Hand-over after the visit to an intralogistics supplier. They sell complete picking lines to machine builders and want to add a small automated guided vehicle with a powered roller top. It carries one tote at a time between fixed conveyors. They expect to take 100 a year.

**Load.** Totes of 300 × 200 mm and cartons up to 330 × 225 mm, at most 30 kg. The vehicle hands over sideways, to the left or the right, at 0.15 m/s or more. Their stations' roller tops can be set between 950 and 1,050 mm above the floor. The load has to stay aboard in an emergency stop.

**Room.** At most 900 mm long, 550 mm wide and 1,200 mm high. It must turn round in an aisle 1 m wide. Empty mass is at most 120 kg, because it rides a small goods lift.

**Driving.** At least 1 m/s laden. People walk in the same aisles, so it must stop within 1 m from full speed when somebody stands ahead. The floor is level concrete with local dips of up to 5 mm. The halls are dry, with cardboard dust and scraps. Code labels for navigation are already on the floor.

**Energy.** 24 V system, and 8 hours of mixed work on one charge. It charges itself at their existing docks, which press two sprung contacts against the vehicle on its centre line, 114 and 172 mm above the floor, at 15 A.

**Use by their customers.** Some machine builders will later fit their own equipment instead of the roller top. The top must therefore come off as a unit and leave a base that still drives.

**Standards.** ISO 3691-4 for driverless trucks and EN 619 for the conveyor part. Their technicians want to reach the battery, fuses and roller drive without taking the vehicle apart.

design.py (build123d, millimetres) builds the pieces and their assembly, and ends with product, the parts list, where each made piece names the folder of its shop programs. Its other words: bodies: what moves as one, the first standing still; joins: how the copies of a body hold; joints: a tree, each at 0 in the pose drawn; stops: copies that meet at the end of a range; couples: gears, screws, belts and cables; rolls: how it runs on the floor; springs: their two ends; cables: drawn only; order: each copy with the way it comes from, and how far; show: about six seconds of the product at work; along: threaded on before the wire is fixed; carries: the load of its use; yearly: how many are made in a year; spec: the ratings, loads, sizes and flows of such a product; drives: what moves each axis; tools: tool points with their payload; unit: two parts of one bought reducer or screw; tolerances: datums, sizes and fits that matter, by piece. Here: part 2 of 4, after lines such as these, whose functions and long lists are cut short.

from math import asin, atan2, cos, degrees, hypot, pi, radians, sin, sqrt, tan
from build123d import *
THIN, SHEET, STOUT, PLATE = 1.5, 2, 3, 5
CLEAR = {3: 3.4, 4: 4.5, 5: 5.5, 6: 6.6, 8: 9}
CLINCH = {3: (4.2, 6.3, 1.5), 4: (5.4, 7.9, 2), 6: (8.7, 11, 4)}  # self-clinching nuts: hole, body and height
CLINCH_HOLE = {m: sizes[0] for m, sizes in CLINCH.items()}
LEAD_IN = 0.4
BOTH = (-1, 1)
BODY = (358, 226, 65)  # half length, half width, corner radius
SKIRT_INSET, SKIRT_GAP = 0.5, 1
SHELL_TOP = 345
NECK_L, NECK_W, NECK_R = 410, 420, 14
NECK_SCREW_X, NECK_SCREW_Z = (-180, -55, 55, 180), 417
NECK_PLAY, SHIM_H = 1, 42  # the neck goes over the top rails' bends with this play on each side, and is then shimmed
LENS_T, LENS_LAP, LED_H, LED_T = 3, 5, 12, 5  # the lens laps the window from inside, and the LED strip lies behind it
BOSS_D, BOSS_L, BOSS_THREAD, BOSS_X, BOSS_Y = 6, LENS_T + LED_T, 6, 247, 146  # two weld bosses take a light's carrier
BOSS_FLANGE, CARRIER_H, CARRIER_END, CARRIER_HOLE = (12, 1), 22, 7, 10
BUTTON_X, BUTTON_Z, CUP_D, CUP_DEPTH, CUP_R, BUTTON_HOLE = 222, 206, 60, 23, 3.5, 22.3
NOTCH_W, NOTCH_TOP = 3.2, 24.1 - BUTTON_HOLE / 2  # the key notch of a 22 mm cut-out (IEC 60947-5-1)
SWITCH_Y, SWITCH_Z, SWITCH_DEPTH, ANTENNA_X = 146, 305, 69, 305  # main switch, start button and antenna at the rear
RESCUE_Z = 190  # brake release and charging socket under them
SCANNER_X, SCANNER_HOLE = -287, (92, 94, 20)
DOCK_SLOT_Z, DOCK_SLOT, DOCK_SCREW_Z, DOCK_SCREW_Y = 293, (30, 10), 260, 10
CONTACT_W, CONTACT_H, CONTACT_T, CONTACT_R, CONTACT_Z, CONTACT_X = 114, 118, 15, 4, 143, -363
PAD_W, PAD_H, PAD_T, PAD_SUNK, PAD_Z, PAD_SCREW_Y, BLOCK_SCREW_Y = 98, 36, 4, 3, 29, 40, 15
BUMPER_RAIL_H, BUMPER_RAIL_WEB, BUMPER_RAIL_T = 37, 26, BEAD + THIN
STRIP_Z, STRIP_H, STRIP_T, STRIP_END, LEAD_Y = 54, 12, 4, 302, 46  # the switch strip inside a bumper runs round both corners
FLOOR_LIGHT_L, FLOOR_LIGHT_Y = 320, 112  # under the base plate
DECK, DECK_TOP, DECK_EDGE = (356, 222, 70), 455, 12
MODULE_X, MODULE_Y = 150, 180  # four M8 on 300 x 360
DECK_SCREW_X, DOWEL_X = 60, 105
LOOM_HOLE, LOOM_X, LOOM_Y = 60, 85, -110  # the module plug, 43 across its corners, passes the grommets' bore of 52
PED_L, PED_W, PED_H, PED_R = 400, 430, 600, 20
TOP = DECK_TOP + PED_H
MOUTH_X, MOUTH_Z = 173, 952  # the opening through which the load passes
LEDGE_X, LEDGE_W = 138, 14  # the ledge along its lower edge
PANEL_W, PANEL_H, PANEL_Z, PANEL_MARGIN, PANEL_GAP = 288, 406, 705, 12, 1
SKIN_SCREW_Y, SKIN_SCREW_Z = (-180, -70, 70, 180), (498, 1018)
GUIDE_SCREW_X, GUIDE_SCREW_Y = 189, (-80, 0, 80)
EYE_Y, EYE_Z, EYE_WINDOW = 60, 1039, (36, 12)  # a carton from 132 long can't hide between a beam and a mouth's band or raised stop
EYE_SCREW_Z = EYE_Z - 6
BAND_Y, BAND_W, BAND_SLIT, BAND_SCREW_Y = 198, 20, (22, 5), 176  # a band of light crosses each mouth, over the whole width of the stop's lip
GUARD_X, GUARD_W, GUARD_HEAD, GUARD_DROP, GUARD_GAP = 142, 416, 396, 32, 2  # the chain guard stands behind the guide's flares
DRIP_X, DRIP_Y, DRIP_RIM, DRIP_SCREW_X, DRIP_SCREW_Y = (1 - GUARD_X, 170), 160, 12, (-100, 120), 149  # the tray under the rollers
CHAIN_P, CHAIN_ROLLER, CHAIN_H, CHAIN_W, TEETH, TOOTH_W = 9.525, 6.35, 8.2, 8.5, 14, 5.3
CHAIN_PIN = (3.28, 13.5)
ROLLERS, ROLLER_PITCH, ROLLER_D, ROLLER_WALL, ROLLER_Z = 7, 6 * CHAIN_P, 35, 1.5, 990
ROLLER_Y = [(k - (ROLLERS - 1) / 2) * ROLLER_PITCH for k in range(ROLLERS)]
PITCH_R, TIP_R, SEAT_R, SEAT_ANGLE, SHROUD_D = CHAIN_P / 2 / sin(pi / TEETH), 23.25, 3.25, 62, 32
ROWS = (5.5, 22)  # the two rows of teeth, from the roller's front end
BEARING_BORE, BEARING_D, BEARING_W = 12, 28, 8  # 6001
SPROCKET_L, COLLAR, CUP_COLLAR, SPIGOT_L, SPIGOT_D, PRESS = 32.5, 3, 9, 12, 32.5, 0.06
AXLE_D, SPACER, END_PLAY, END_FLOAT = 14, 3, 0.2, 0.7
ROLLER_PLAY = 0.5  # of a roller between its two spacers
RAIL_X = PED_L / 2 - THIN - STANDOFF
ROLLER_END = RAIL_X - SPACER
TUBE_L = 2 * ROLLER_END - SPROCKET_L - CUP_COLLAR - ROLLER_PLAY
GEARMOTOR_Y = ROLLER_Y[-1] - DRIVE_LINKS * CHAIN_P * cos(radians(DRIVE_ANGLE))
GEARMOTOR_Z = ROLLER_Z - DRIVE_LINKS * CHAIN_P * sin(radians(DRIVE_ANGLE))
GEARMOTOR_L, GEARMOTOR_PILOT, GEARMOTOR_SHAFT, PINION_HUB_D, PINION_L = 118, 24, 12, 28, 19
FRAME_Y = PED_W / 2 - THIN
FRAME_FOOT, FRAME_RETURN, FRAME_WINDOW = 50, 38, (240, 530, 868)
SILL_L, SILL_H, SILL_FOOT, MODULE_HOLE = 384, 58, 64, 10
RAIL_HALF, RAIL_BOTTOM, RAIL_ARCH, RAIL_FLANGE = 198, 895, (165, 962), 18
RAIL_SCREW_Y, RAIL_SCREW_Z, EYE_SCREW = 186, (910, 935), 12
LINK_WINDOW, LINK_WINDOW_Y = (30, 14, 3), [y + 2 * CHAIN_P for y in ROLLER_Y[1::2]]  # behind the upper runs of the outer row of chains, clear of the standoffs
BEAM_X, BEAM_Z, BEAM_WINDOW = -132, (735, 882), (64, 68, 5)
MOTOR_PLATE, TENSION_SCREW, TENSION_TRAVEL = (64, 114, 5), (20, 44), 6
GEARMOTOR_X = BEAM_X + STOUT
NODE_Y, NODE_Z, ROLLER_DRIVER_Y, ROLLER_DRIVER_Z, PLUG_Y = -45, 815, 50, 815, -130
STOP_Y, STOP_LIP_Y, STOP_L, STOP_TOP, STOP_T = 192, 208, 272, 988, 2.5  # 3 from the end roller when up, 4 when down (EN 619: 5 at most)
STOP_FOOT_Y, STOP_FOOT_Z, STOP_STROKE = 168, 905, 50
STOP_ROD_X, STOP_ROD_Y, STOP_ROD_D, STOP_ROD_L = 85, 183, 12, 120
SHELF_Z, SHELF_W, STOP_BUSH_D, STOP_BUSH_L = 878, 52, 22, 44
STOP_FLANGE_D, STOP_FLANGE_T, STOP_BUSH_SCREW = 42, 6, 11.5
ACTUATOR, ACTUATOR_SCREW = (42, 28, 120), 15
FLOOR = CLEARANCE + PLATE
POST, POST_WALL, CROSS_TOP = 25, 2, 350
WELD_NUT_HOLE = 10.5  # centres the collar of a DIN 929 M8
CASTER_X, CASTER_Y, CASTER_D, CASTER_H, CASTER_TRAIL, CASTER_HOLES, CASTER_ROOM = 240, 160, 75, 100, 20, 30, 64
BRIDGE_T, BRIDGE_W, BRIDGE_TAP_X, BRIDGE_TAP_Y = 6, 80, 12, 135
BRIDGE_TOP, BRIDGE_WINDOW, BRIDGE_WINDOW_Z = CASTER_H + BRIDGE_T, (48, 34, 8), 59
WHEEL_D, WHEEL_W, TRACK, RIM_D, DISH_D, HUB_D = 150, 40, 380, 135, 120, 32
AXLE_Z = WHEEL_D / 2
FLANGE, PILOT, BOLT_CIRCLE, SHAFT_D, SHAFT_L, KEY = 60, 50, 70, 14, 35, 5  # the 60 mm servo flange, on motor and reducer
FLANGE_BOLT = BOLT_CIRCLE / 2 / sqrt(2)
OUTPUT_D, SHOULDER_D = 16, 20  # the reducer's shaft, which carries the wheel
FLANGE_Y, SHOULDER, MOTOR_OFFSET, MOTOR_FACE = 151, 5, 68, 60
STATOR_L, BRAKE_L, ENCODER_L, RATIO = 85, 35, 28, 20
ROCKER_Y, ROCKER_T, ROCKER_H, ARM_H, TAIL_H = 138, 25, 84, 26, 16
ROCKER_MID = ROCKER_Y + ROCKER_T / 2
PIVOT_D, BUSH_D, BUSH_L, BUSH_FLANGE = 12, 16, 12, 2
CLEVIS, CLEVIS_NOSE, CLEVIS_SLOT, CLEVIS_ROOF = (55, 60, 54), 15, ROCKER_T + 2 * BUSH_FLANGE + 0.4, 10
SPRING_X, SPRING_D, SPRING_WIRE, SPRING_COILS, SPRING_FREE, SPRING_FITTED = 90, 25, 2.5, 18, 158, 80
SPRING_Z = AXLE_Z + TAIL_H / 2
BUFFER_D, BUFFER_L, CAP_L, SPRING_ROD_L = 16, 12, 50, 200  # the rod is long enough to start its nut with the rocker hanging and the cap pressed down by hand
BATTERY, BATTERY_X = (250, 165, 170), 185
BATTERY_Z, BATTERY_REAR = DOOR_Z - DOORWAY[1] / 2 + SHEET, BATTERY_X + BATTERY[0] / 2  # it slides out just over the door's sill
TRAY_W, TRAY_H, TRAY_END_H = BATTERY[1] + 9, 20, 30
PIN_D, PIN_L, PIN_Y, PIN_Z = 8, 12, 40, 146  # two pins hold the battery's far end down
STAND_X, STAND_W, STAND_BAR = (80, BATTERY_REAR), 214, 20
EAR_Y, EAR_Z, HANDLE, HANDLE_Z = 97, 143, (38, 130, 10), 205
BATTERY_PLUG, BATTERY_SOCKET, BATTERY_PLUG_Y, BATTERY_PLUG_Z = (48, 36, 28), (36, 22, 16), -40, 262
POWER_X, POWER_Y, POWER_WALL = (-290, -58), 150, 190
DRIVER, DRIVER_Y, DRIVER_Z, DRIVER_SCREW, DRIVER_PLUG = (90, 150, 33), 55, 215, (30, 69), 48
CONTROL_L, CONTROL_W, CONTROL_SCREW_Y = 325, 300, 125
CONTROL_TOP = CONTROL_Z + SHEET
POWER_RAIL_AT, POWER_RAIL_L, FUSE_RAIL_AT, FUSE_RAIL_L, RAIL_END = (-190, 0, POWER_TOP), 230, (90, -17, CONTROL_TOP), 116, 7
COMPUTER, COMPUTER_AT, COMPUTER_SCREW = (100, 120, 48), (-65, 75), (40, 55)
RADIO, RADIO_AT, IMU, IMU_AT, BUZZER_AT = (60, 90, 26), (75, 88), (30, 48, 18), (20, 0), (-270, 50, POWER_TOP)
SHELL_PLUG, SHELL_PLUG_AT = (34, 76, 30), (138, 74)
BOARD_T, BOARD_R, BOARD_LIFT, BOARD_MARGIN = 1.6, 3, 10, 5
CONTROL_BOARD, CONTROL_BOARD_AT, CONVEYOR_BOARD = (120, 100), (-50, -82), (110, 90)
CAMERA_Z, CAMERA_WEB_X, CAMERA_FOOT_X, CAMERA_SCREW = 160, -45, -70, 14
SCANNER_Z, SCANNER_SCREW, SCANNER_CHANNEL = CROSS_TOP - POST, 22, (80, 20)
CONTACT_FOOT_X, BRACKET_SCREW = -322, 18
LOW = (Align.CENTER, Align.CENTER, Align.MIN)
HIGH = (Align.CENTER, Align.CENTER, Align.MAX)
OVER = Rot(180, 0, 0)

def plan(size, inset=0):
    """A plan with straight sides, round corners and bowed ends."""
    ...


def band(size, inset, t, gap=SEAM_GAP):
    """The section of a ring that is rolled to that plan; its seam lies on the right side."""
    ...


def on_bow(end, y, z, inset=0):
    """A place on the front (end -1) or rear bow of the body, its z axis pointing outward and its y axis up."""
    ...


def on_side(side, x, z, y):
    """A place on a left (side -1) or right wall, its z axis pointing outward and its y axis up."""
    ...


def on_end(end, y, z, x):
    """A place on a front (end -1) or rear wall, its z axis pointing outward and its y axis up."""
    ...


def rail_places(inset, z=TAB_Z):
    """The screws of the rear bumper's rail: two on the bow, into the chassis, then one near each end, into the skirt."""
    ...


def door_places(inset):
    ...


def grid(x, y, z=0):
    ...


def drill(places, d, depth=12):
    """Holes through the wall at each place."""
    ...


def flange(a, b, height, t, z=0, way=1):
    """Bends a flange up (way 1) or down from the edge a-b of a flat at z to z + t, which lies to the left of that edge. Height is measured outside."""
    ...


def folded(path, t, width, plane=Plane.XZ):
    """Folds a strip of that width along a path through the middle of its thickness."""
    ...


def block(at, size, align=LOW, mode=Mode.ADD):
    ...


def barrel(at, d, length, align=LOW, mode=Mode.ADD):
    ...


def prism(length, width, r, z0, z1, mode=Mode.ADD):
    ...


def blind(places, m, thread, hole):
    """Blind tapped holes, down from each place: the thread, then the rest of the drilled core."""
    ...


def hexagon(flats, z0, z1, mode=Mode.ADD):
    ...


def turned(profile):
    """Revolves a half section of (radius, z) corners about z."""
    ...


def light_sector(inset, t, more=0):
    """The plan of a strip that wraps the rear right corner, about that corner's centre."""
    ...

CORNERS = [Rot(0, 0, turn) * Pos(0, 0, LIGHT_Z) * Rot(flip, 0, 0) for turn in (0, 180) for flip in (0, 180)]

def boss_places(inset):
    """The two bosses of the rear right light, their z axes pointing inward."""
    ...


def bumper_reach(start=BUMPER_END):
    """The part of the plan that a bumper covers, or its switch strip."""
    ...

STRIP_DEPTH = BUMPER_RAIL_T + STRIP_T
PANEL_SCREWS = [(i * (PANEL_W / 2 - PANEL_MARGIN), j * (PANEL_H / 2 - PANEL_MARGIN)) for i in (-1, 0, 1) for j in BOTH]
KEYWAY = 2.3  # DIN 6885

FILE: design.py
CAP_OUTSIDE, CAP_BORE = [(12.5, 5), (12.5, 0), (9, 0), (9, 1 - CAP_L), (8, -CAP_L)], 8.3


def make_spring_cap():
    """Its long spigot guides the spring, and backs the upper buffer."""
    with BuildPart() as cap:
        turned([(CAP_BORE / 2, CAP_OUTSIDE[0][1]), *CAP_OUTSIDE, (CAP_BORE / 2, -CAP_L)])
    return cap.part


def make_buffer():
    with BuildPart() as buffer:
        barrel((0, 0), BUFFER_D, BUFFER_L)
        barrel((0, 0), 8, BUFFER_L, mode=Mode.SUBTRACT)
    return buffer.part


# ---------------------------------------------------------------- trays and brackets

def make_battery_tray():
    """The channel in which the battery slides; its end wall takes the battery's pins."""
    x, y = BATTERY[0] / 2, TRAY_W / 2 - 2 * SHEET
    with BuildPart() as tray:
        block((0, 0), (2 * x, 2 * y, SHEET))
        flange((x, y), (SHEET - x, y), TRAY_H, SHEET)
        flange((SHEET - x, -y), (x, -y), TRAY_H, SHEET)
        flange((-x, y - SHEET), (-x, SHEET - y), TRAY_END_H, SHEET)
        prism(2 * x - 60, 2 * y - 50, 12, 0, SHEET, Mode.SUBTRACT)
        drill([on_end(-1, s * PIN_Y, PIN_Z - BATTERY_Z + SHEET, x) for s in BOTH], PIN_D + 1)
    return tray.part


def make_battery_stand():
    """Carries the tray on its cross bar; the rear one takes the battery's two screws. Its feet are y = 0."""
    seat, gap = BATTERY_Z - SHEET - FLOOR, TRAY_W + 1
    with BuildPart() as stand:
        with BuildSketch() as outline:
            Rectangle(STAND_W, EAR_Z + 10 - FLOOR, align=(Align.CENTER, Align.MIN))
            fillet(outline.vertices().group_by(Axis.Y)[-1], 4)
            RectangleRounded(gap, 2 * (seat - STAND_BAR), 12, mode=Mode.SUBTRACT)
            with Locations((0, seat)):
                Rectangle(gap, seat, align=(Align.CENTER, Align.MIN), mode=Mode.SUBTRACT)
        extrude(amount=-PLATE)
        drill([(s * EAR_Y, EAR_Z - FLOOR) for s in BOTH], 5)
    return stand.part


def rail_screws(at, length):
    return [(at[0], at[1] + s * (length / 2 - RAIL_END)) for s in BOTH]


POWER_SCREWS = [(x - CASTER_X, y) for x, y, _ in grid(BRIDGE_TAP_X, BRIDGE_TAP_Y)]
BUZZER_HOLES = [(BUZZER_AT[0], BUZZER_AT[1] + s * (IMU[1] / 2 - 5)) for s in BOTH]
DRIVER_HOLES = [(s * DRIVER_Y + y, DRIVER_Z + z) for s in BOTH for y, z, _ in grid(*DRIVER_SCREW)]


def make_power_tray():
    """Carries the switchgear, the buzzer under the scanner's opening, and the two servo drivers on its tall wall."""
    x0, x1, y = POWER_X[0], POWER_X[1] - 2 * SHEET, POWER_Y
    wall = DRIVER_Y + DRIVER[0] / 2 + 5
    with BuildPart() as tray:
        block(((x0 + x1) / 2, 0), (x1 - x0, 2 * y, SHEET))
        flange((x1, -wall), (x1, wall), POWER_WALL, SHEET)
        flange((x1 - 10, y), (x0, y), 20, SHEET)
        flange((x0, -y), (x1 - 10, -y), 20, SHEET)
        drill(POWER_SCREWS, CLEAR[5])
        drill([(x - CASTER_X, y) for x, y, _ in grid(CASTER_HOLES, CASTER_Y - CASTER_HOLES)], 8)  # over the tips of the casters' screws
        drill(rail_screws(POWER_RAIL_AT, POWER_RAIL_L) + [on_end(1, y, z - BRIDGE_TOP, POWER_X[1]) for y, z in DRIVER_HOLES], CLINCH_HOLE[4])
        drill(BUZZER_HOLES, CLINCH_HOLE[3])
    return tray.part


def board_holes(size):
    return [(i * (size[0] / 2 - BOARD_MARGIN), j * (size[1] / 2 - BOARD_MARGIN)) for i in (-1, 0, 1) for j in BOTH]


COMPUTER_HOLES = [(COMPUTER_AT[0] + x, COMPUTER_AT[1] + y) for x, y, _ in grid(*COMPUTER_SCREW)]
SMALL_UNIT_HOLES = [(x, y + s * (size[1] / 2 - 5)) for size, (x, y) in ((RADIO, RADIO_AT), (IMU, IMU_AT), (SHELL_PLUG, SHELL_PLUG_AT)) for s in BOTH]
CONTROL_POSTS = [(CONTROL_BOARD_AT[0] + x, CONTROL_BOARD_AT[1] + y) for x, y in board_holes(CONTROL_BOARD)]


def make_control_tray():
    x, y = CONTROL_L / 2, CONTROL_W / 2 - 2 * SHEET
    with BuildPart() as tray:
        block((0, 0), (2 * x, 2 * y, SHEET))
        for s in BOTH:
            flange((s * x, s * y), (-s * x, s * y), 15, SHEET)
        drill(grid(MODULE_X, CONTROL_SCREW_Y), CLEAR[4])
        drill(COMPUTER_HOLES + rail_screws(FUSE_RAIL_AT, FUSE_RAIL_L), CLINCH_HOLE[4])
        drill(SMALL_UNIT_HOLES + CONTROL_POSTS, CLINCH_HOLE[3])
        drill([(LOOM_X, LOOM_Y)], LOOM_HOLE)
    return tray.part


def make_camera_bracket():
    x, top = CAMERA_WEB_X, CAMERA_Z - FLOOR + STOUT / 2
    with BuildPart() as bracket:
        folded([(CAMERA_FOOT_X - 10, STOUT / 2), (x, STOUT / 2), (x, top), (CAMERA_SCREW + 10, top)], STOUT, 56)
        drill([(CAMERA_FOOT_X, s * BRACKET_SCREW) for s in BOTH], CLEAR[5])
        drill(grid(CAMERA_SCREW, CAMERA_SCREW, top), CLEAR[3])
        drill([(0, 0, top)], 14)
    return bracket.part


def make_scanner_bracket():
    """A channel that reaches forward from under the front cross tube. The middle of the scanner's foot is its origin."""
    x0, x1, y = -SCANNER_SCREW - 10, POST / 2 - MODULE_X - SCANNER_X, SCANNER_CHANNEL[0] / 2 - 2 * STOUT
    with BuildPart() as bracket:
        block(((x0 + x1) / 2, 0), (x1 - x0, 2 * y, STOUT), HIGH)
        flange((x1, y), (x0, y), SCANNER_CHANNEL[1], STOUT, -STOUT, -1)
        flange((x0, -y), (x1, -y), SCANNER_CHANNEL[1], STOUT, -STOUT, -1)
        drill(grid(SCANNER_SCREW, SCANNER_SCREW), CLEAR[4])
        drill([(0, 0)], 26)
    return bracket.part


def make_contact_bracket():
    x = CONTACT_X + CONTACT_T + PLATE / 2
    with BuildPart() as bracket:
        folded([(CONTACT_FOOT_X + 14, PLATE / 2), (x, PLATE / 2), (x, CONTACT_Z + CONTACT_H / 2 - 10 - FLOOR)], PLATE, 56)
        drill([(CONTACT_FOOT_X, s * BRACKET_SCREW) for s in BOTH], CLEAR[5])
        drill([on_end(1, s * BLOCK_SCREW_Y, CONTACT_Z - FLOOR, x) for s in BOTH], CLEAR[4])
    return bracket.part


def bare_board(size):
    prism(*size, BOARD_R, 0, BOARD_T)
    drill(board_holes(size), 3.2)


def make_control_board():
    with BuildPart() as board:
        bare_board(CONTROL_BOARD)
    return board.part


def make_conveyor_board():
    with BuildPart() as board:
        bare_board(CONVEYOR_BOARD)
    return board.part


# ---------------------------------------------------------------- frame of the pedestal

def make_side_frame():
    """Drawn lying: y is the height above the deck, the outer face is z = 0, and the flanges point inward. The top one is the mouth's ledge, and ends 5 from the stop."""
    x, y0, y1 = RAIL_X - 2 * SHEET, 2 * SHEET, MOUTH_Z - DECK_TOP
    width, low, high = FRAME_WINDOW
    with BuildPart() as frame:
        with BuildSketch():
            with Locations((0, (y0 + y1) / 2)):
                Rectangle(2 * x, y1 - y0)
            with Locations((0, (low + high) / 2 - DECK_TOP)):
                RectangleRounded(width, high - low, 12, mode=Mode.SUBTRACT)
            with Locations((0, y1)):
                Rectangle(2 * LEDGE_X, 4 * SHEET, mode=Mode.SUBTRACT)
            with Locations(*[(s * (LEDGE_X + SHEET / 2), y1) for s in BOTH]):
                SlotOverall(7 * SHEET, SHEET, rotation=90, mode=Mode.SUBTRACT)  # bend reliefs
        extrude(amount=SHEET)
        flange((LEDGE_X, y1 - 2 * SHEET), (-LEDGE_X, y1 - 2 * SHEET), LEDGE_W, SHEET)
        flange((2 * SHEET - x, y0), (x - 2 * SHEET, y0), FRAME_FOOT, SHEET)
        flange((x, y0 + 2 * SHEET), (x, y1), FRAME_RETURN, SHEET)
        flange((-x, y1), (-x, y0 + 2 * SHEET), FRAME_RETURN, SHEET)
        drill([(u, PANEL_Z - DECK_TOP + v) for u, v in PANEL_SCREWS], CLINCH_HOLE[4])
        foot = FRAME_Y - MODULE_Y
        drill([on_side(1, s * MODULE_X, foot, 0) for s in BOTH], MODULE_HOLE)
        drill([on_side(1, s * DECK_SCREW_X, foot, 0) for s in BOTH], 17)
        with BuildSketch(Plane.XZ):
            with Locations((DOWEL_X, foot)):
                SlotOverall(9, 6.3, rotation=90)
        extrude(amount=-SHEET, mode=Mode.SUBTRACT)
        drill([on_end(e, z - DECK_TOP, FRAME_Y - RAIL_SCREW_Y, RAIL_X) for e in BOTH for z in RAIL_SCREW_Z], CLINCH_HOLE[6])
    return frame.part


def make_sill():
    """Ties the side frames' feet, and carries an end panel's lower screws. Its outer face is x = 0."""
    x = PED_L / 2 - THIN
    with BuildPart() as sill:
        folded([(-SILL_FOOT, SHEET / 2), (-SHEET / 2, SHEET / 2), (-SHEET / 2, SILL_H)], SHEET, SILL_L)
        drill([(MODULE_X - x, s * MODULE_Y) for s in BOTH], MODULE_HOLE)
        drill([on_end(1, y, SKIN_SCREW_Z[0] - DECK_TOP - SHEET, 0) for y in SKIN_SCREW_Y], CLINCH_HOLE[4])
    return sill.part


TENSION_HOLES = [(GEARMOTOR_Y + y, GEARMOTOR_Z + z) for y, z, _ in grid(*TENSION_SCREW)]
NODE_POSTS = [(NODE_Y + y, NODE_Z + z) for y, z in board_holes(CONVEYOR_BOARD)]
ROLLER_DRIVER, PLUG = (64, 104, 30), (30, 64, 34)
ROLLER_DRIVER_HOLES = [(ROLLER_DRIVER_Y, ROLLER_DRIVER_Z + s * (ROLLER_DRIVER[1] / 2 - 5)) for s in BOTH]
PLUG_HOLES = [(PLUG_Y, NODE_Z + s * (PLUG[1] / 2 - 5)) for s in BOTH]


def make_motor_beam():
    """Spans the pedestal and carries motor plate, driver, board and module plug on its face x = 0."""
    with BuildPart() as beam:
        low, high = (z - NODE_Z for z in BEAM_Z)
        folded([(18, low), (-SHEET / 2, low), (-SHEET / 2, high)], SHEET, 2 * (FRAME_Y - SHEET))
        with BuildSketch(Plane.YZ):
            with Locations((GEARMOTOR_Y, GEARMOTOR_Z - NODE_Z)):
                RectangleRounded(*BEAM_WINDOW)
        extrude(amount=-SHEET, mode=Mode.SUBTRACT)
        drill([on_end(1, y, z - NODE_Z, 0) for y, z in TENSION_HOLES], CLINCH_HOLE[6])
        drill([on_end(1, y, z - NODE_Z, 0) for y, z in NODE_POSTS + ROLLER_DRIVER_HOLES + PLUG_HOLES], CLINCH_HOLE[3])
    return beam.part


def make_motor_plate():
    """Carries the gearmotor, and slides on the beam to tension its chain. Its screws are reached through an access panel."""
    with BuildPart() as plate:
        with BuildSketch():
            RectangleRounded(*MOTOR_PLATE)
            with Locations(*grid(*TENSION_SCREW)):
                SlotCenterToCenter(TENSION_TRAVEL, CLEAR[6], rotation=90, mode=Mode.SUBTRACT)
        extrude(amount=STOUT)
        drill([(0, 0)], GEARMOTOR_PILOT + 0.3)
        drill(grid(FLANGE_BOLT, FLANGE_BOLT), CLEAR[5])
    return plate.part


SENSOR_Y = [s * y for y in (EYE_Y, BAND_SCREW_Y) for s in BOTH]


def make_roller_rail():
    """Its inner face is x = 0, and the roller axes lie at z = 0. In front, the connecting links of the outer chains go in through its windows."""
    top = TOP - THIN - ROLLER_Z - STOUT / 2
    with BuildPart() as rail:
        folded([(STOUT / 2, RAIL_BOTTOM - ROLLER_Z), (STOUT / 2, top), (RAIL_FLANGE, top)], STOUT, 2 * RAIL_HALF)
        with BuildSketch(Plane.YZ):
            with Locations((0, RAIL_BOTTOM - ROLLER_Z)):
                RectangleRounded(2 * RAIL_ARCH[0], 2 * (RAIL_ARCH[1] - RAIL_BOTTOM), 20)
            with Locations(*[(s * RAIL_SCREW_Y, z - ROLLER_Z) for s in BOTH for z in RAIL_SCREW_Z]):
                SlotCenterToCenter(3, CLEAR[6], rotation=90)
            with Locations(*[(-y, PITCH_R) for y in LINK_WINDOW_Y]):
                RectangleRounded(*LINK_WINDOW)
        extrude(amount=STOUT, mode=Mode.SUBTRACT)
        drill([on_end(1, y, 0, 0) for y in ROLLER_Y], CLEAR[8])
        drill([on_end(1, y, SKIN_SCREW_Z[1] - ROLLER_Z, 0) for y in SKIN_SCREW_Y], 7.1)
        drill([on_end(1, y + j * EYE_SCREW, EYE_SCREW_Z - ROLLER_Z, 0) for y in SENSOR_Y for j in BOTH], CLEAR[3])
        drill([on_end(1, y, EYE_SCREW_Z - ROLLER_Z, 0) for y in SENSOR_Y], 8)
        drill([(GUIDE_SCREW_X - RAIL_X, y, top) for y in GUIDE_SCREW_Y], CLINCH_HOLE[4])
    return rail.part


# ---------------------------------------------------------------- rollers

TUBE_SEAT = [(SPIGOT_D / 2 + 0.3, 0), (SPIGOT_D / 2, 0.3), (SPIGOT_D / 2, SPIGOT_L + 1), (ROLLER_D / 2 - ROLLER_WALL, SPIGOT_L + 2)]


def make_roller_tube():
    with BuildPart() as tube:
        turned([(ROLLER_D / 2, 0), (ROLLER_D / 2, TUBE_L), *[(r, TUBE_L - z) for r, z in TUBE_SEAT], *TUBE_SEAT[::-1]])
    return tube.part


# End pieces of a roller: z runs inward from the outer face.
RELIEF_D, SEAT_D = 22, BEARING_D - 0.01  # M7, for an outer ring that turns
BEARING_SEAT = [(SEAT_D / 2 + LEAD_IN, 0), (SEAT_D / 2, LEAD_IN), (SEAT_D / 2, BEARING_W), (RELIEF_D / 2, BEARING_W)]


def spigot(z):
    """The part of an end piece that is pressed into the tube, from its collar at z."""
    r = (SPIGOT_D + PRESS) / 2
    return [(ROLLER_D / 2, z), (r, z), (r, z + SPIGOT_L - 1), (r - 0.5, z + SPIGOT_L)]


def make_end_cup():
    with BuildPart() as cup:
        turned([(RELIEF_D / 2, CUP_COLLAR + SPIGOT_L), *BEARING_SEAT[::-1], (ROLLER_D / 2, 0), *spigot(CUP_COLLAR)])
    return cup.part


def tooth_row(z):
    """The turned blank of one row of teeth, with its tips tapered for the chain to enter."""
    half = TOOTH_W / 2
    return [(SHROUD_D / 2, z - half), (TIP_R - 3, z - half), (TIP_R, z - half + 1), (TIP_R, z + half - 1), (TIP_R - 3, z + half), (SHROUD_D / 2, z + half)]


def tooth_gap():
    """One gap on the x axis, as the corners of its flanks and the bottom of its seat."""
    a = radians(SEAT_ANGLE)
    root = (PITCH_R - SEAT_R * cos(a), SEAT_R * sin(a))
    return (root[0] + 4 * sin(a), root[1] + 4 * cos(a)), root, (PITCH_R - SEAT_R, 0)


def cut_teeth(length):
    tip, root, bottom = tooth_gap()
    with BuildSketch() as gap:
        with BuildLine():
            ThreePointArc(root, bottom, (root[0], -root[1]))
            Polyline(root, tip, (tip[0], -tip[1]), (root[0], -root[1]))
        make_face()
    with BuildSketch() as gaps:
        with PolarLocations(0, TEETH):
            add(gap.sketch)
    extrude(gaps.sketch, length, dir=(0, 0, 1), mode=Mode.SUBTRACT)


SPROCKET_OUTSIDE = [(SHROUD_D / 2, 0), *tooth_row(ROWS[0]), *tooth_row(ROWS[1]), (SHROUD_D / 2, SPROCKET_L - COLLAR), (ROLLER_D / 2, SPROCKET_L - COLLAR), *spigot(SPROCKET_L)]


def make_roller_sprocket():
    with BuildPart() as sprocket:
        turned([(RELIEF_D / 2, SPROCKET_L + SPIGOT_L), *BEARING_SEAT[::-1], *SPROCKET_OUTSIDE])
        cut_teeth(SPROCKET_L - COLLAR)
    return sprocket.part


PINION_OUTSIDE = [*tooth_row(TOOTH_W / 2)[1:-1], (PINION_HUB_D / 2, TOOTH_W), (PINION_HUB_D / 2, PINION_L - 0.5), (PINION_HUB_D / 2 - 0.5, PINION_L)]
PINION_KEY, PINION_KEY_TOP, SET_SCREW_Z = 4, GEARMOTOR_SHAFT / 2 + 1.8, 12.5  # DIN 6885


def make_motor_sprocket():
    with BuildPart() as sprocket:
        turned([(GEARMOTOR_SHAFT / 2, 0), *PINION_OUTSIDE, (GEARMOTOR_SHAFT / 2 + 0.5, PINION_L), (GEARMOTOR_SHAFT / 2, PINION_L - 0.5)])
        cut_teeth(TOOTH_W)
        block((PINION_KEY_TOP / 2, 0), (PINION_KEY_TOP, PINION_KEY, PINION_L), mode=Mode.SUBTRACT)
        barrel(on_side(1, 0, SET_SCREW_Z, 0), 4, PINION_HUB_D, mode=Mode.SUBTRACT)
    return sprocket.part


JOURNAL_D, AXLE_THREAD, AXLE_HOLE = BEARING_BORE - 0.01, 16, 20


def journal(way, play):
    shoulder = ROLLER_END - BEARING_W - play
    return [(r, way * z) for r, z in ((JOURNAL_D / 2 - 0.5, RAIL_X), (JOURNAL_D / 2, RAIL_X - 0.5), (JOURNAL_D / 2, shoulder), (AXLE_D / 2, shoulder))]


# The sprocket's bearing is located between shoulder and spacer; the other one floats on its journal, and the rear spacer keeps the roller off the rail.
FIXED_END, FREE_END = journal(-1, END_PLAY), journal(1, ROLLER_PLAY + END_FLOAT)


def make_roller_axle():
    with BuildPart() as axle:
        turned([(0, RAIL_X), *FREE_END, *FIXED_END[::-1], (0, -RAIL_X)])
        blind([Pos(0, 0, RAIL_X), OVER * Pos(0, 0, RAIL_X)], 8, AXLE_THREAD, AXLE_HOLE)
    return axle.part


SPACER_D, SPACER_BORE = 16, 12.1


def make_axle_spacer():
    with BuildPart() as spacer:
        barrel((0, 0), SPACER_D, SPACER)
        drill([(0, 0)], SPACER_BORE)
    return spacer.part


# ---------------------------------------------------------------- load stops; their y = 0 is the plane of the rods

def make_stop_blade():
    """Up or down, it fills the nip of the end roller. Its lip stiffens it, and covers the gap to the ledge."""
    y, top = STOP_Y + STOP_T / 2 - STOP_ROD_Y, STOP_TOP - STOP_FOOT_Z - STOP_T / 2
    with BuildPart() as blade:
        folded([(STOP_FOOT_Y - STOP_ROD_Y, STOP_T / 2), (y, STOP_T / 2), (y, top), (STOP_LIP_Y - STOP_ROD_Y, top)], STOP_T, STOP_L, Plane.YZ)
        fillet(blade.edges().filter_by(Axis.Z).group_by(Axis.Y)[-1], 4)
        drill([(x, 0) for x in (-STOP_ROD_X, 0, STOP_ROD_X)], CLEAR[5])
    return blade.part


STOP_BUSH_HOLES = [(s * STOP_ROD_X + x, y) for s in BOTH for x, y, _ in grid(STOP_BUSH_SCREW, STOP_BUSH_SCREW)]


def make_stop_shelf():
    """Reaches from the motor beam to the side frame's rear flange. Turned over, it serves the other side."""
    with BuildPart() as shelf:
        block((BEAM_X, FRAME_Y - SHEET - STOP_ROD_Y), (RAIL_X - SHEET - BEAM_X, SHELF_W, PLATE), (Align.MIN, Align.MAX, Align.CENTER))
        chamfer(shelf.edges().filter_by(Axis.Z).group_by(Axis.X)[-1], 3)
        ears = [(x, DRIP_SCREW_Y - STOP_ROD_Y) for x in DRIP_SCREW_X]  # for the drip tray
        with BuildSketch():
            with Locations(*ears):
                SlotCenterPoint((0, 10), (0, 0), 16)
        extrude(amount=PLATE / 2, both=True)
        drill([(s * STOP_ROD_X, 0) for s in BOTH], STOP_BUSH_D + 0.5)
        drill(STOP_BUSH_HOLES + ears, 4)
        drill([(s * ACTUATOR_SCREW, 0) for s in BOTH], CLEAR[4])
        drill([(0, 0)], 13)
    return shelf.part


STOP_BUSH_OUTSIDE = [(STOP_FLANGE_D / 2, STOP_FLANGE_T), (STOP_FLANGE_D / 2, 0), (STOP_BUSH_D / 2, 0), (STOP_BUSH_D / 2, 1 - STOP_BUSH_L), (STOP_BUSH_D / 2 - 1, -STOP_BUSH_L)]
STOP_BUSH_BORE = STOP_ROD_D + 0.2


def make_stop_bush():
    """It finds its place on the rod before its screws are tightened."""
    with BuildPart() as bush:
        turned([(STOP_BUSH_BORE / 2, STOP_FLANGE_T), *STOP_BUSH_OUTSIDE, (STOP_BUSH_BORE / 2, -STOP_BUSH_L)])
        drill(grid(STOP_BUSH_SCREW, STOP_BUSH_SCREW), CLEAR[4], 2 * STOP_FLANGE_T)
    return bush.part

ROD_THREAD, ROD_HOLE = 11, 14


def make_stop_rod():
    with BuildPart() as rod:
        barrel((0, 0), STOP_ROD_D, STOP_ROD_L, HIGH)
        chamfer(rod.edges().sort_by(Axis.Z)[0], 1)
        blind([(0, 0)], 5, ROD_THREAD, ROD_HOLE)
    return rod.part


# ---------------------------------------------------------------- bought: the drive units

UP = Rot(0, 90, 0)  # turns z onto the reducer's x, which points up to the motor
INPUT = Pos(0, 0, -MOTOR_OFFSET) * UP


def make_reducer_housing():
    """The output flange's face is z = 0."""
    with BuildPart() as housing:
        prism(FLANGE, FLANGE, 7, -12, 0)
        barrel((0, 0), PILOT - 0.03, 3)
        barrel((0, 0), FLANGE - 2, MOTOR_OFFSET, HIGH)
        prism(FLANGE, FLANGE, 7, -MOTOR_OFFSET - FLANGE / 2, FLANGE / 2 - MOTOR_OFFSET)
        barrel(INPUT, FLANGE - 4, MOTOR_FACE)
        block(INPUT * Pos(0, 0, MOTOR_FACE), (FLANGE, FLANGE, 12), HIGH)
        barrel(INPUT * Pos(0, 0, MOTOR_FACE), PILOT, 4, HIGH, Mode.SUBTRACT)
        barrel(INPUT, 24.1, MOTOR_FACE, mode=Mode.SUBTRACT)
        barrel(INPUT * Pos(0, 0, MOTOR_FACE - 19.95), 36.1, 8.1, HIGH, Mode.SUBTRACT)
        barrel((0, 0, 3), SHOULDER_D + 0.1, MOTOR_OFFSET + 18, HIGH, Mode.SUBTRACT)
        barrel((0, 0, -18), 44.1, 18, HIGH, Mode.SUBTRACT)
        drill(grid(FLANGE_BOLT, FLANGE_BOLT), 5, 24)
        drill([INPUT * Pos(*at) for at in grid(FLANGE_BOLT, FLANGE_BOLT, MOTOR_FACE)], 5, 24)
    return housing.part


KEY_L, KEY_Z, MOTOR_KEY_Z = 22, 21, -18


def make_reducer_output():
    with BuildPart() as shaft:
        barrel((0, 0, SHOULDER), SHOULDER_D, MOTOR_OFFSET + SHOULDER + 14, HIGH)
        barrel((0, 0, -18.05), 44, 17.9, HIGH)  # planet carrier
        barrel((0, 0), OUTPUT_D - 0.01, SHAFT_L)
        chamfer(shaft.edges().sort_by(Axis.Z)[-1], 0.5)
        block((OUTPUT_D / 2 - 0.5, 0, KEY_Z), (KEY, KEY, KEY_L), Align.CENTER, Mode.SUBTRACT)
        barrel((0, 0, SHAFT_L), 5, 14, HIGH, Mode.SUBTRACT)
    return shaft.part


def make_reducer_input():
    """The keyed hub for the motor's shaft, with its bevel pinion. The motor's face is z = 0."""
    with BuildPart() as hub:
        turned([(SHAFT_D / 2, -6), (12, -6), (12, 17.5 - MOTOR_FACE), (7, 11 - MOTOR_FACE), (0, 11 - MOTOR_FACE), (0, -30), (SHAFT_D / 2, -30)])
        turned([(12, -20), (18, -20), (18, -28), (12, -28)])  # its bearing
        block((SHAFT_D / 2, 0, -30), (2 * KEYWAY, KEY, 30), mode=Mode.SUBTRACT)
    return hub.part


def motor_case(z0, z1):
    """A length of the motor's case; its corners are hollowed for the flange screws."""
    prism(FLANGE, FLANGE, 4, z0, z1)
    for x, y, _ in grid(FLANGE / 2, FLANGE / 2):
        block((x, y, max(z0, 8)), (23, 23, z1), mode=Mode.SUBTRACT)


def make_motor_stator():
    with BuildPart() as stator:
        motor_case(0, STATOR_L)
        barrel((0, 0), PILOT - 0.03, 3, HIGH)
        block((0, FLANGE / 2 + 5, STATOR_L - 24), (20, 12, 18))  # socket
        barrel((0, 0, -3), SHAFT_D + 0.1, STATOR_L + 3, mode=Mode.SUBTRACT)
        barrel((0, 0, 18), 31, 50.2, mode=Mode.SUBTRACT)
        drill(grid(FLANGE_BOLT, FLANGE_BOLT), CLEAR[5], 16)
    return stator.part


def make_motor_rotor():
    with BuildPart() as rotor:
        barrel((0, 0, -30), SHAFT_D, 30 + STATOR_L + BRAKE_L + 12)
        block((SHAFT_D / 2 - 0.5, 0, MOTOR_KEY_Z), (KEY, KEY, KEY_L), Align.CENTER, Mode.SUBTRACT)
        barrel((0, 0, 18.1), 30, 50)  # magnets
        barrel((0, 0, STATOR_L + 22), 42, 4)  # brake disc
        barrel((0, 0, STATOR_L + BRAKE_L + 8), 36, 1)  # code disc
    return rotor.part


def make_motor_brake():
    with BuildPart() as brake:
        motor_case(STATOR_L, STATOR_L + BRAKE_L)
        block((0, FLANGE / 2 + 4, STATOR_L + 10), (14, 10, 14))  # socket
        barrel((0, 0, STATOR_L), SHAFT_D + 1, BRAKE_L, mode=Mode.SUBTRACT)
        barrel((0, 0, STATOR_L + 21.7), 44, 4.6, mode=Mode.SUBTRACT)
    return brake.part


def make_motor_encoder():
    z = STATOR_L + BRAKE_L
    with BuildPart() as encoder:
        barrel((0, 0, z), 54, ENCODER_L)
        fillet(encoder.edges().sort_by(Axis.Z)[-1], 4)
        block((0, FLANGE / 2 + 1, z + 6), (18, 14, 14))  # socket
        barrel((0, 0, z), 46, 18, mode=Mode.SUBTRACT)
    return encoder.part


def make_caster_plate():
    with BuildPart() as plate:
        prism(76, 76, 8, -PLATE, 0)
        barrel((0, 0), 56, 10, HIGH)
        barrel((0, 0), 16, 18, HIGH)  # king pin
        drill(grid(CASTER_HOLES, CASTER_HOLES), CLEAR[6])
    return plate.part


def make_caster_fork():
    z = CASTER_D / 2 - CASTER_H
    with BuildPart() as fork:
        barrel((0, 0, -10), 56, 11, HIGH)
        with BuildSketch(Plane.XZ):
            Polygon((-22, -20), (CASTER_TRAIL - 11, z - 4), (CASTER_TRAIL + 12, z), (26, -20), align=None)
            with Locations((CASTER_TRAIL, z)):
                Circle(13)
        extrude(amount=5.96, both=True)
        barrel(on_side(1, CASTER_TRAIL, z, 0), 12, 43, Align.CENTER)
        for s in BOTH:
            barrel(on_side(s, CASTER_TRAIL, z, 20.05), 20, 2)
        barrel((0, 0, -10), 16.1, 8.1, HIGH, Mode.SUBTRACT)
    return fork.part


def make_caster_wheel():
    with BuildPart() as wheel:
        Cylinder(CASTER_D / 2, 16)
        fillet(wheel.edges().filter_by(GeomType.CIRCLE), 3)
        Cylinder(6.03, 16, mode=Mode.SUBTRACT)
        barrel((0, 0, 6), 40, 2, mode=Mode.SUBTRACT)
    return wheel.part


def make_gearmotor():
    """The gearhead's face is z = 0, and the shaft points to -z."""
    with BuildPart() as motor:
        prism(FLANGE + 2, FLANGE + 2, 5, 0, 42)
        barrel((0, 0), FLANGE, GEARMOTOR_L)
        fillet(motor.edges().sort_by(Axis.Z)[-1], 4)
        barrel((0, 0), GEARMOTOR_PILOT, SHEET, HIGH)
        barrel((0, 0, -SHEET), GEARMOTOR_SHAFT + 0.1, 24, mode=Mode.SUBTRACT)
        drill(grid(FLANGE_BOLT, FLANGE_BOLT), 5, 24)
    return motor.part


PINION_X = ROWS[1] - ROLLER_END - TOOTH_W / 2
PINION_KEY_L = 14


def make_gearmotor_shaft():
    with BuildPart() as shaft:
        barrel((0, 0, 21.9), GEARMOTOR_SHAFT - 0.01, 21.9 + GEARMOTOR_X - PINION_X + 1, HIGH)
        block((GEARMOTOR_SHAFT / 2 - 0.5, 0, PINION_X - GEARMOTOR_X + PINION_L / 2), (PINION_KEY, PINION_KEY, PINION_KEY_L), Align.CENTER, Mode.SUBTRACT)
    return shaft.part


def make_chain(pitches):
    """A closed roller chain round two sprockets that stand so many pitches apart along y."""
    span, half = pitches * CHAIN_P, TEETH // 2
    wrap = [(PITCH_R * cos(2 * pi * k / TEETH), PITCH_R * sin(2 * pi * k / TEETH)) for k in range(half)]
    side = [(x, span + y) for x, y in wrap] + [(-PITCH_R, span - k * CHAIN_P) for k in range(pitches)]
    pins = [Vector(*p) for p in side + [(-x, span - y) for x, y in side]]
    links = [Location((a + b) / 2, (0, 0, degrees(atan2((b - a).Y, (b - a).X)))) for a, b in zip(pins, pins[1:] + pins[:1])]
    with BuildPart() as chain:
        with Locations(*pins):
            Cylinder(CHAIN_ROLLER / 2, CHAIN_W - 1)
            Cylinder(CHAIN_PIN[0] / 2, CHAIN_PIN[1])
        for first, z in ((0, CHAIN_W / 2 - 1.3), (1, CHAIN_W / 2)):
            with BuildSketch(Plane.XY.offset(z), Plane.XY.offset(-z - 1.3)):
                with Locations(*links[first::2]):
                    SlotCenterToCenter(CHAIN_P, CHAIN_H - 0.4 * first)
            extrude(amount=1.3)
    return chain.part


def make_actuator_case():
    """Its mounting face is z = 0."""
    with BuildPart() as case:
        prism(*ACTUATOR[:2], 5, -ACTUATOR[2], 0)
        barrel((0, 0), 12.8, 4)
        barrel((0, 0, 4), 10.1, 14, HIGH, Mode.SUBTRACT)
        barrel((0, 0, -10), 16.1, STOP_STROKE + 12, HIGH, Mode.SUBTRACT)
        drill([(s * ACTUATOR_SCREW, 0) for s in BOTH], 4, 20)
    return case.part


def make_actuator_rod():
    top = STOP_FOOT_Z - SHELF_Z
    with BuildPart() as rod:
        barrel((0, 0, top), 10, top + 11 + STOP_STROKE, HIGH)
        barrel((0, 0, -10 - STOP_STROKE), 16, 12, HIGH)  # lead nut
        barrel((0, 0, top), 5, 12, HIGH, Mode.SUBTRACT)
    return rod.part


# ---------------------------------------------------------------- bought: supply, switchgear and sensors

def plug_nose(place, play=0, mode=Mode.ADD):
    """The keyed nose of the battery's plug with its latch, or the socket that shrouds the contacts."""
    width, height, depth = BATTERY_SOCKET
    with BuildSketch(place) as section:
        Rectangle(width + 2 * play, height + 2 * play)
        chamfer(section.vertices().group_by(Axis.Y)[-1], 6)
    extrude(section.sketch, -depth, mode=mode)
    block(place.location * Pos(0, height / 2, 4 - depth), (10 + 2 * play, 1.4 + 2 * play, 3 + 2 * play), Align.CENTER, mode)


def make_battery():
    """It is drawn out by the handle on its face, and carried by the bar in its lid."""
    length, width, height = BATTERY
    depth, span, bar = HANDLE
    with BuildPart() as battery:
        with BuildSketch(Plane.XY.offset(HANDLE_Z - BATTERY_Z)):
            with Locations((length / 2, 0)):
                RectangleRounded(2 * depth, span, 2 * bar)
                RectangleRounded(2 * (depth - bar), span - 2 * bar, bar, mode=Mode.SUBTRACT)
        extrude(amount=bar, both=True)
        fillet(battery.edges().filter_by(Plane.XY), 4)
        prism(length, width, 8, 0, height)
        chamfer(battery.edges().group_by(Axis.Z)[-1], 2)
        prism(span, 90, 12, height - depth, height, Mode.SUBTRACT)
        barrel(on_end(1, 0, height - 8, 0), 14, span + 4, Align.CENTER)
        with Locations(*[on_end(-1, s * PIN_Y, PIN_Z - BATTERY_Z, length / 2) for s in BOTH]):
            Cylinder(PIN_D / 2, PIN_L, align=LOW)
        chamfer(battery.edges().group_by(Axis.X)[0], 2)
        block(on_end(1, 0, EAR_Z - BATTERY_Z, length / 2), (2 * EAR_Y + 14, 20, SHEET))  # ears
        drill([on_end(1, s * EAR_Y, EAR_Z - BATTERY_Z, length / 2) for s in BOTH], CLEAR[5])
        plug_nose(Plane(on_end(1, BATTERY_PLUG_Y, BATTERY_PLUG_Z - BATTERY_Z, length / 2)), 0.1, Mode.SUBTRACT)
    return battery.part


def make_battery_plug():
    with BuildPart() as plug:
        prism(*BATTERY_PLUG[:2], 3, 0, BATTERY_PLUG[2])
        block((0, BATTERY_PLUG[1] / 2, 6), (14, 6, 16))  # the latch's key
        plug_nose(Plane.XY)
    return plug.part


def make_din_rail(length):
    """EN 60715 top-hat rail, 35 x 7.5."""
    with BuildPart() as rail:
        block((0, 0), (27, length, 7.5))
        block((0, 0, 6.5), (35, length, 1))
        block((0, 0, 1), (25, length, 7.5), mode=Mode.SUBTRACT)
        drill(rail_screws((0, 0), length), CLEAR[4])
    return rail.part


def in_a_row(units, at):
    widths = [width + 1 for width, _ in units.values()]
    return {name: Vector(at) + Vector(0, sum(widths[:k]) + (widths[k] - sum(widths)) / 2) for k, name in enumerate(units)}


# Switchgear in its two rows: width, and height above the tray. The terminals are on the shoulders.
FUSE_ROW = {"Breaker": (27, 75), "Logic fuse": (8.2, 68), "Conveyor fuse": (8.2, 68), "Brake fuse": (8.2, 68), "Charge fuse": (8.2, 68), "Drive fuse": (27, 72), "Socket fuse": (8.2, 68)}
POWER_ROW = {"Contactor": (45, 88), "Charge relay": (18, 72), "Minus terminal": (36, 58), "Converter": (40, 105), "Brake relay": (18, 88), "Safety controller": (45, 115)}
SWITCHGEAR, CLIPPED_AT = {**FUSE_ROW, **POWER_ROW}, {**in_a_row(FUSE_ROW, FUSE_RAIL_AT), **in_a_row(POWER_ROW, POWER_RAIL_AT)}
SHOULDER_DROP = 16


def make_switchgear(name):
    width, height = SWITCHGEAR[name]
    with BuildPart() as unit:
        block((0, 0, 4), (84, width, height - SHOULDER_DROP - 4))
        block((0, 0, 4), (45, width, height - 4))
        block((0, 0, height), (12, width / 2, 4))  # lever or flag
        block((0, 0, 6.5), (35.1, width, 1), mode=Mode.SUBTRACT)
        block((0, 0), (33.8, width, 6.5), mode=Mode.SUBTRACT)
    return unit.part


def make_servo_driver():
    width, length, height = DRIVER
    with BuildPart() as driver:
        prism(width, length, 3, 0, 3)
        block((0, 0), (width, length - 26, height))
        for s in BOTH:
            block((0, s * DRIVER_PLUG, height), (width - 12, 12, 9))  # plugs
            block((s * width / 2, 0, 12), (6, 14, 14))  # socket for the safety controller
        for k in range(-4, 5):
            block((9 * k, 0, height), (2, 70, 6))  # fins
        drill(grid(*DRIVER_SCREW), CLEAR[4])
    return driver.part


def make_computer():
    width, length, height = COMPUTER
    with BuildPart() as computer:
        prism(width, length, 3, 0, 2)
        block((0, 0), (width, length - 22, height - 8))
        for k in range(-5, 6):
            block((0, 9 * k, height - 8), (width, 2.5, 8))  # fins
        for s in BOTH:
            block((s * width / 2, 0, 12), (8, 84, 16))  # sockets
        drill(grid(*COMPUTER_SCREW), CLEAR[4])
    return computer.part


def make_small_unit(size):
    """A small cased unit with a screw lug at each end."""
    width, length, height = size
    with BuildPart() as unit:
        prism(width, length, 3, 0, 2)
        prism(width, length - 20, 3, 0, height)
        drill([(0, s * (length / 2 - 5)) for s in BOTH], CLEAR[3])
    return unit.part


def make_camera():
    """Looks down, through its ring light."""
    with BuildPart() as camera:
        prism(40, 40, 4, -42, 0)
        barrel((0, 0), 28, 56, HIGH)
        barrel((0, 0, -48), 70, 12, HIGH)
        barrel((0, 0, -56), 34, 4, HIGH, Mode.SUBTRACT)
        drill(grid(CAMERA_SCREW, CAMERA_SCREW), 3, 14)
    return camera.part


def make_scanner():
    with BuildPart() as scanner:
        prism(62, 62, 9, 0, 44)
        turned([(0, 44), (29, 44), (26, 80), (23, 86), (0, 86)])
        drill(grid(SCANNER_SCREW, SCANNER_SCREW), 4, 16)
    return scanner.part


def make_scanner_lamp():
    with BuildPart() as lamp:
        barrel((0, 0), 9, 3)
        fillet(lamp.edges().sort_by(Axis.Z)[-1], 2)
    return lamp.part


def make_dock_sensor():
    """Its face follows the nose; drawn about the middle of the vehicle."""
    with BuildPart() as sensor:
        block((-BODY[0], 0, DOCK_SCREW_Z - 8), (32, 42, DOCK_SLOT_Z - DOCK_SCREW_Z + 18))
        extrude(plan(BODY, THIN), SHELL_TOP, dir=(0, 0, 1), mode=Mode.INTERSECT)
        block((2 - BODY[0], 0, DOCK_SLOT_Z), (3, DOCK_SLOT[0] - 2, DOCK_SLOT[1] - 1.5), Align.CENTER)
        drill([on_end(-1, s * DOCK_SCREW_Y, DOCK_SCREW_Z, BODY[0]) for s in BOTH], 3, 16)
    return sensor.part


def make_light_barrier():
    """Its back is z = 0; it looks along z, 6 above its screws."""
    with BuildPart() as sensor:
        block((0, 3), (EYE_WINDOW[0] + 2, 20, RAIL_X - GUARD_X - 2 * THIN))
        drill([(s * EYE_SCREW, 0) for s in BOTH], 3, 14)
    return sensor.part


def make_band_barrier():
    """Its back is z = 0, and its band of light lies toward +x, level with its screws."""
    x0, x1 = -EYE_SCREW - 4, BAND_Y - BAND_SCREW_Y + BAND_W / 2 + 3
    with BuildPart() as sensor:
        block(((x0 + x1) / 2, 0), (x1 - x0, 20, 30))
        block((BAND_Y - BAND_SCREW_Y, 0, 30), (BAND_W, 3, 0.5))  # lens
        drill([(s * EYE_SCREW, 0) for s in BOTH], 3, 14)
    return sensor.part


def make_light_strip():
    """Its tape is on the hollow side, and it shines outward."""
    with BuildPart() as strip:
        extrude(light_sector(THIN + LENS_T, LED_T), LED_H / 2, both=True)
    return strip.part


def make_floor_light():
    with BuildPart() as strip:
        block((0, 0), (FLOOR_LIGHT_L, 8, 3), HIGH)
    return strip.part


def make_switch_strip():
    with BuildPart() as strip:
        with BuildSketch():
            add(band(BODY, SKIRT_INSET - STRIP_DEPTH, STRIP_T))
            add(bumper_reach(STRIP_END), mode=Mode.INTERSECT)
        extrude(amount=STRIP_H / 2, both=True)
    return strip.part


def panel_stem(length, lug=True):
    """The M22 stem and contact housing of a 22.3 panel unit, with the lug that stands in the notch; the panel's face is z = 0."""
    barrel((0, 0), 22, 14, HIGH)
    barrel((0, 0), 20, length, HIGH)
    if lug:
        block((0, 0), (NOTCH_W - 0.3, NOTCH_TOP - 0.25, THIN - 0.1), (Align.CENTER, Align.MIN, Align.MAX))


def make_stop_button():
    with BuildPart() as button:
        barrel((0, 0, 16), 42, 14)
        fillet(button.edges().sort_by(Axis.Z)[-1], 7)
        barrel((0, 0), 29, 16)
        panel_stem(38)
    return button.part


def make_start_button():
    with BuildPart() as button:
        barrel((0, 0), 28, 3)
        barrel((0, 0), 19, 6)
        panel_stem(34)
    return button.part


def make_brake_release():
    """A key switch, with its key drawn."""
    with BuildPart() as switch:
        barrel((0, 0), 28, 3)
        barrel((0, 0), 20, 12)
        block((0, 0, 12), (2, 9, 10), HIGH, Mode.SUBTRACT)
        panel_stem(38)
    return switch.part


def make_charge_socket():
    """With its cap on."""
    with BuildPart() as socket:
        barrel((0, 0), 30, 12)
        fillet(socket.edges().sort_by(Axis.Z)[-1], 2)
        panel_stem(34)
    return socket.part


SWITCH_SQUARE = (14, 14, 20)


def make_main_switch():
    with BuildPart() as switch:
        barrel((0, 0), 36, 8)
        prism(9, 34, 4, 8, 22)
        panel_stem(14)
        block((0, 0), SWITCH_SQUARE, HIGH)
    return switch.part


def make_main_switch_body():
    """Latches onto the square end of the knob's stem, and stays with its leads when the shell is lifted."""
    with BuildPart() as body:
        prism(48, 48, 4, -SWITCH_DEPTH, -14)
        block((0, 0), SWITCH_SQUARE, HIGH, Mode.SUBTRACT)
    return body.part


def make_antenna():
    with BuildPart() as antenna:
        barrel((0, 0), 36, 50)
        fillet(antenna.edges().sort_by(Axis.Z)[-1], 10)
        panel_stem(18, lug=False)
    return antenna.part


def make_grommet(hole, t, wall=4, lip=3):
    r = hole / 2
    with BuildPart() as grommet:
        turned([(r - wall, -2), (r + lip, -2), (r + lip, 0), (r, 0), (r, t), (r + lip, t), (r + lip, t + 2), (r - wall, t + 2)])
    return grommet.part


def make_cable_clip():
    with BuildPart() as clip:
        block((0, 0), (26, 14, 10))
        block((0, 0, 1.5), (20, 14, 7), mode=Mode.SUBTRACT)
    return clip.part


# ---------------------------------------------------------------- bought: standard parts

KEY_SIZE = {3: 2.5, 4: 3, 5: 4, 6: 5, 8: 6, 10: 8}
SMALL_KEY_SIZE = {3: 2, 4: 2.5, 5: 3, 6: 4, 8: 5}


def make_cap_screw(m, length):
    with BuildPart() as screw:
        barrel((0, 0), {3: 5.5, 4: 7, 5: 8.5, 6: 10, 8: 13}[m], m)
        barrel((0, 0), m, length, HIGH)
        hexagon(KEY_SIZE[m], 0.45 * m, m, Mode.SUBTRACT)
    return screw.part


def make_button_screw(m, length):
    r, h = {3: 5.7, 4: 7.6, 5: 9.5, 6: 10.5, 8: 14}[m] / 2, 0.55 * m
    with BuildPart() as screw:
        turned([(0, -length), (m / 2, -length), (m / 2, 0), (r, 0), (r, 0.15 * h), (0.8 * r, 0.65 * h), (0.5 * r, h), (0, h)])
        hexagon(SMALL_KEY_SIZE[m], 0.35 * h, h, Mode.SUBTRACT)
    return screw.part


def make_flat_screw(m, length):
    with BuildPart() as screw:
        turned([(0, -length), (m / 2, -length), (m / 2, -0.62 * m), (1.12 * m, 0), (0, 0)])
        hexagon(SMALL_KEY_SIZE[m], -0.45 * m, 0, Mode.SUBTRACT)
    return screw.part


def make_set_screw(m, length):
    with BuildPart() as screw:
        barrel((0, 0), m, length, HIGH)
        hexagon(m / 2, -m / 2, 0, Mode.SUBTRACT)
    return screw.part


def make_hexagon_bolt(m, flats, head, length):
    with BuildPart() as bolt:
        hexagon(flats, 0, head)
        barrel((0, 0), m, length, HIGH)
    return bolt.part


def make_shoulder_screw():
    with BuildPart() as screw:
        barrel((0, 0), 18, 9)
        barrel((0, 0), PIVOT_D - 0.04, CLEVIS[1], HIGH)
        barrel((0, 0), 10, CLEVIS[1] + 16, HIGH)
        hexagon(6, 4, 9, Mode.SUBTRACT)
    return screw.part


def make_nut(m, flats, height, collar=0):
    with BuildPart() as nut:
        hexagon(flats, 0, height)
        barrel((0, 0), 0.94 * flats, height + collar)
        barrel((0, 0), m, height + collar, mode=Mode.SUBTRACT)
    return nut.part


def make_weld_nut():
    with BuildPart() as nut:
        hexagon(14, 0, 5.6)
        barrel((0, 0), WELD_NUT_HOLE - 0.1, 0.9, HIGH)
        drill([(0, 0)], 8)
    return nut.part


def make_weld_boss():
    with BuildPart() as boss:
        barrel((0, 0), *BOSS_FLANGE)
        barrel((0, 0), BOSS_D, BOSS_L)
        barrel((0, 0, BOSS_L), 4, BOSS_THREAD, HIGH, Mode.SUBTRACT)
    return boss.part


def make_ring(bore, d, length):
    with BuildPart() as ring:
        barrel((0, 0), d, length)
        barrel((0, 0), bore, length, mode=Mode.SUBTRACT)
    return ring.part


def make_clinch_nut(m):
    hole, body, height = CLINCH[m]
    with BuildPart() as nut:
        turned([(m / 2, -0.9), (hole / 2, -0.9), (hole / 2, 0), (body / 2, 0), (body / 2, height), (m / 2, height)])
    return nut.part


def make_pin(d, length, align=LOW):
    with BuildPart() as pin:
        barrel((0, 0), d, length, align)
        chamfer(pin.edges().filter_by(GeomType.CIRCLE), 0.6)
    return pin.part


def make_key(width, length):
    with BuildPart() as key:
        Box(width, width, length)
    return key.part


# ---------------------------------------------------------------- places

PAIR = [Rot(0, 0, 180), Rot(0, 0, 0)]  # left then right, or front then rear
ROCKERS = [Location(Plane((0, s * ROCKER_Y, AXLE_Z), x_dir=(1, 0, 0), z_dir=(0, s, 0))) for s in BOTH]
REDUCERS = [Location(Plane((0, s * FLANGE_Y, AXLE_Z), x_dir=(0, 0, 1), z_dir=(0, s, 0))) for s in BOTH]
WHEELS = [p * Pos(0, 0, TRACK / 2 - FLANGE_Y) for p in REDUCERS]
MOTOR_Y, MOTOR_Z = FLANGE_Y - MOTOR_OFFSET, AXLE_Z + MOTOR_FACE
MOTORS = [p * Pos(0, MOTOR_Y, MOTOR_Z) for p in PAIR]
SPRINGS = [Pos(SPRING_X, s * ROCKER_MID) for s in BOTH]
CAP_Z, M8_NUT = SPRING_Z + SPRING_FITTED, (8, 13, 6.8)
CASTERS = grid(CASTER_X, CASTER_Y, CASTER_H)
CONTACTS = on_end(-1, 0, CONTACT_Z, -CONTACT_X)
CUPS = [on_side(s, BUTTON_X, BUTTON_Z, BODY[1] - THIN) for s in BOTH]
PANEL_UNITS = [(p * Pos(0, 0, -CUP_DEPTH), THIN) for p in CUPS] + [(on_bow(1, s * SWITCH_Y, z), THIN + 0.15) for z in (SWITCH_Z, RESCUE_Z) for s in BOTH] + [(Pos(ANTENNA_X, 0, SHELL_TOP), SHEET)]
PANEL_NAMES = ["Stop button-1", "Stop button-2", "Main switch-1", "Start button-1", "Brake release-1", "Charge socket-1", "Antenna-1"]
FRAMES = [on_side(-s, 0, DECK_TOP, -FRAME_Y) for s in BOTH]
STOPS = [p * Pos(0, STOP_ROD_Y) for p in PAIR]
EYES = [on_end(-e, s * EYE_Y, EYE_SCREW_Z, -RAIL_X) for e in BOTH for s in BOTH]
BANDS = [on_end(-e, s * BAND_SCREW_Y, EYE_SCREW_Z, -RAIL_X) * PAIR[s != e] for e in BOTH for s in BOTH]
BUMPER_SCREWS = [p * place for p in PAIR for place in rail_places(SKIRT_INSET - BUMPER_RAIL_T)]
CARRIER_SCREWS = [p * place for p in CORNERS for place in boss_places(THIN + BOSS_L + SHEET)]
BUSH_SCREWS = [p * Pos(x, y, SHELF_Z + PLATE + STOP_FLANGE_T) for p in STOPS for x, y in STOP_BUSH_HOLES]
M4_WASHER, M5_WASHER, M6_WASHER, M8_WASHER, M4_NUT = (4.3, 9, 0.8), (5.3, 10, 1), (6.4, 12, 1.6), (8.4, 16, 1.6), (4, 7, 3.2)

# Screws that go into clinch nuts, by the sheet that holds the nuts: their places, and the thickness under their heads
NECK_GRIP = {f"Top rail-{k}": ([on_side(s, x, NECK_SCREW_Z, NECK_W / 2) for x in NECK_SCREW_X], THIN + NECK_PLAY + STOUT) for k, s in enumerate(BOTH, 1)}
DRIVER_GRIP = {"Power tray-1": ([on_end(-1, y, z, SHEET + 3 - POWER_X[1]) for y, z in DRIVER_HOLES], 3 + SHEET)}
TOP_HAT_GRIP = {tray: ([Pos(x, y, at[2] + 1) for x, y in rail_screws(at, length)], 1 + SHEET)
                for tray, at, length in (("Power tray-1", POWER_RAIL_AT, POWER_RAIL_L), ("Control tray-1", FUSE_RAIL_AT, FUSE_RAIL_L))}
COMPUTER_GRIP = {"Control tray-1": ([Pos(x, y, CONTROL_TOP + 2) for x, y in COMPUTER_HOLES], 2 + SHEET)}
DOOR_GRIP = {"Shell wall-1": (door_places(-THIN), 2 * THIN)}
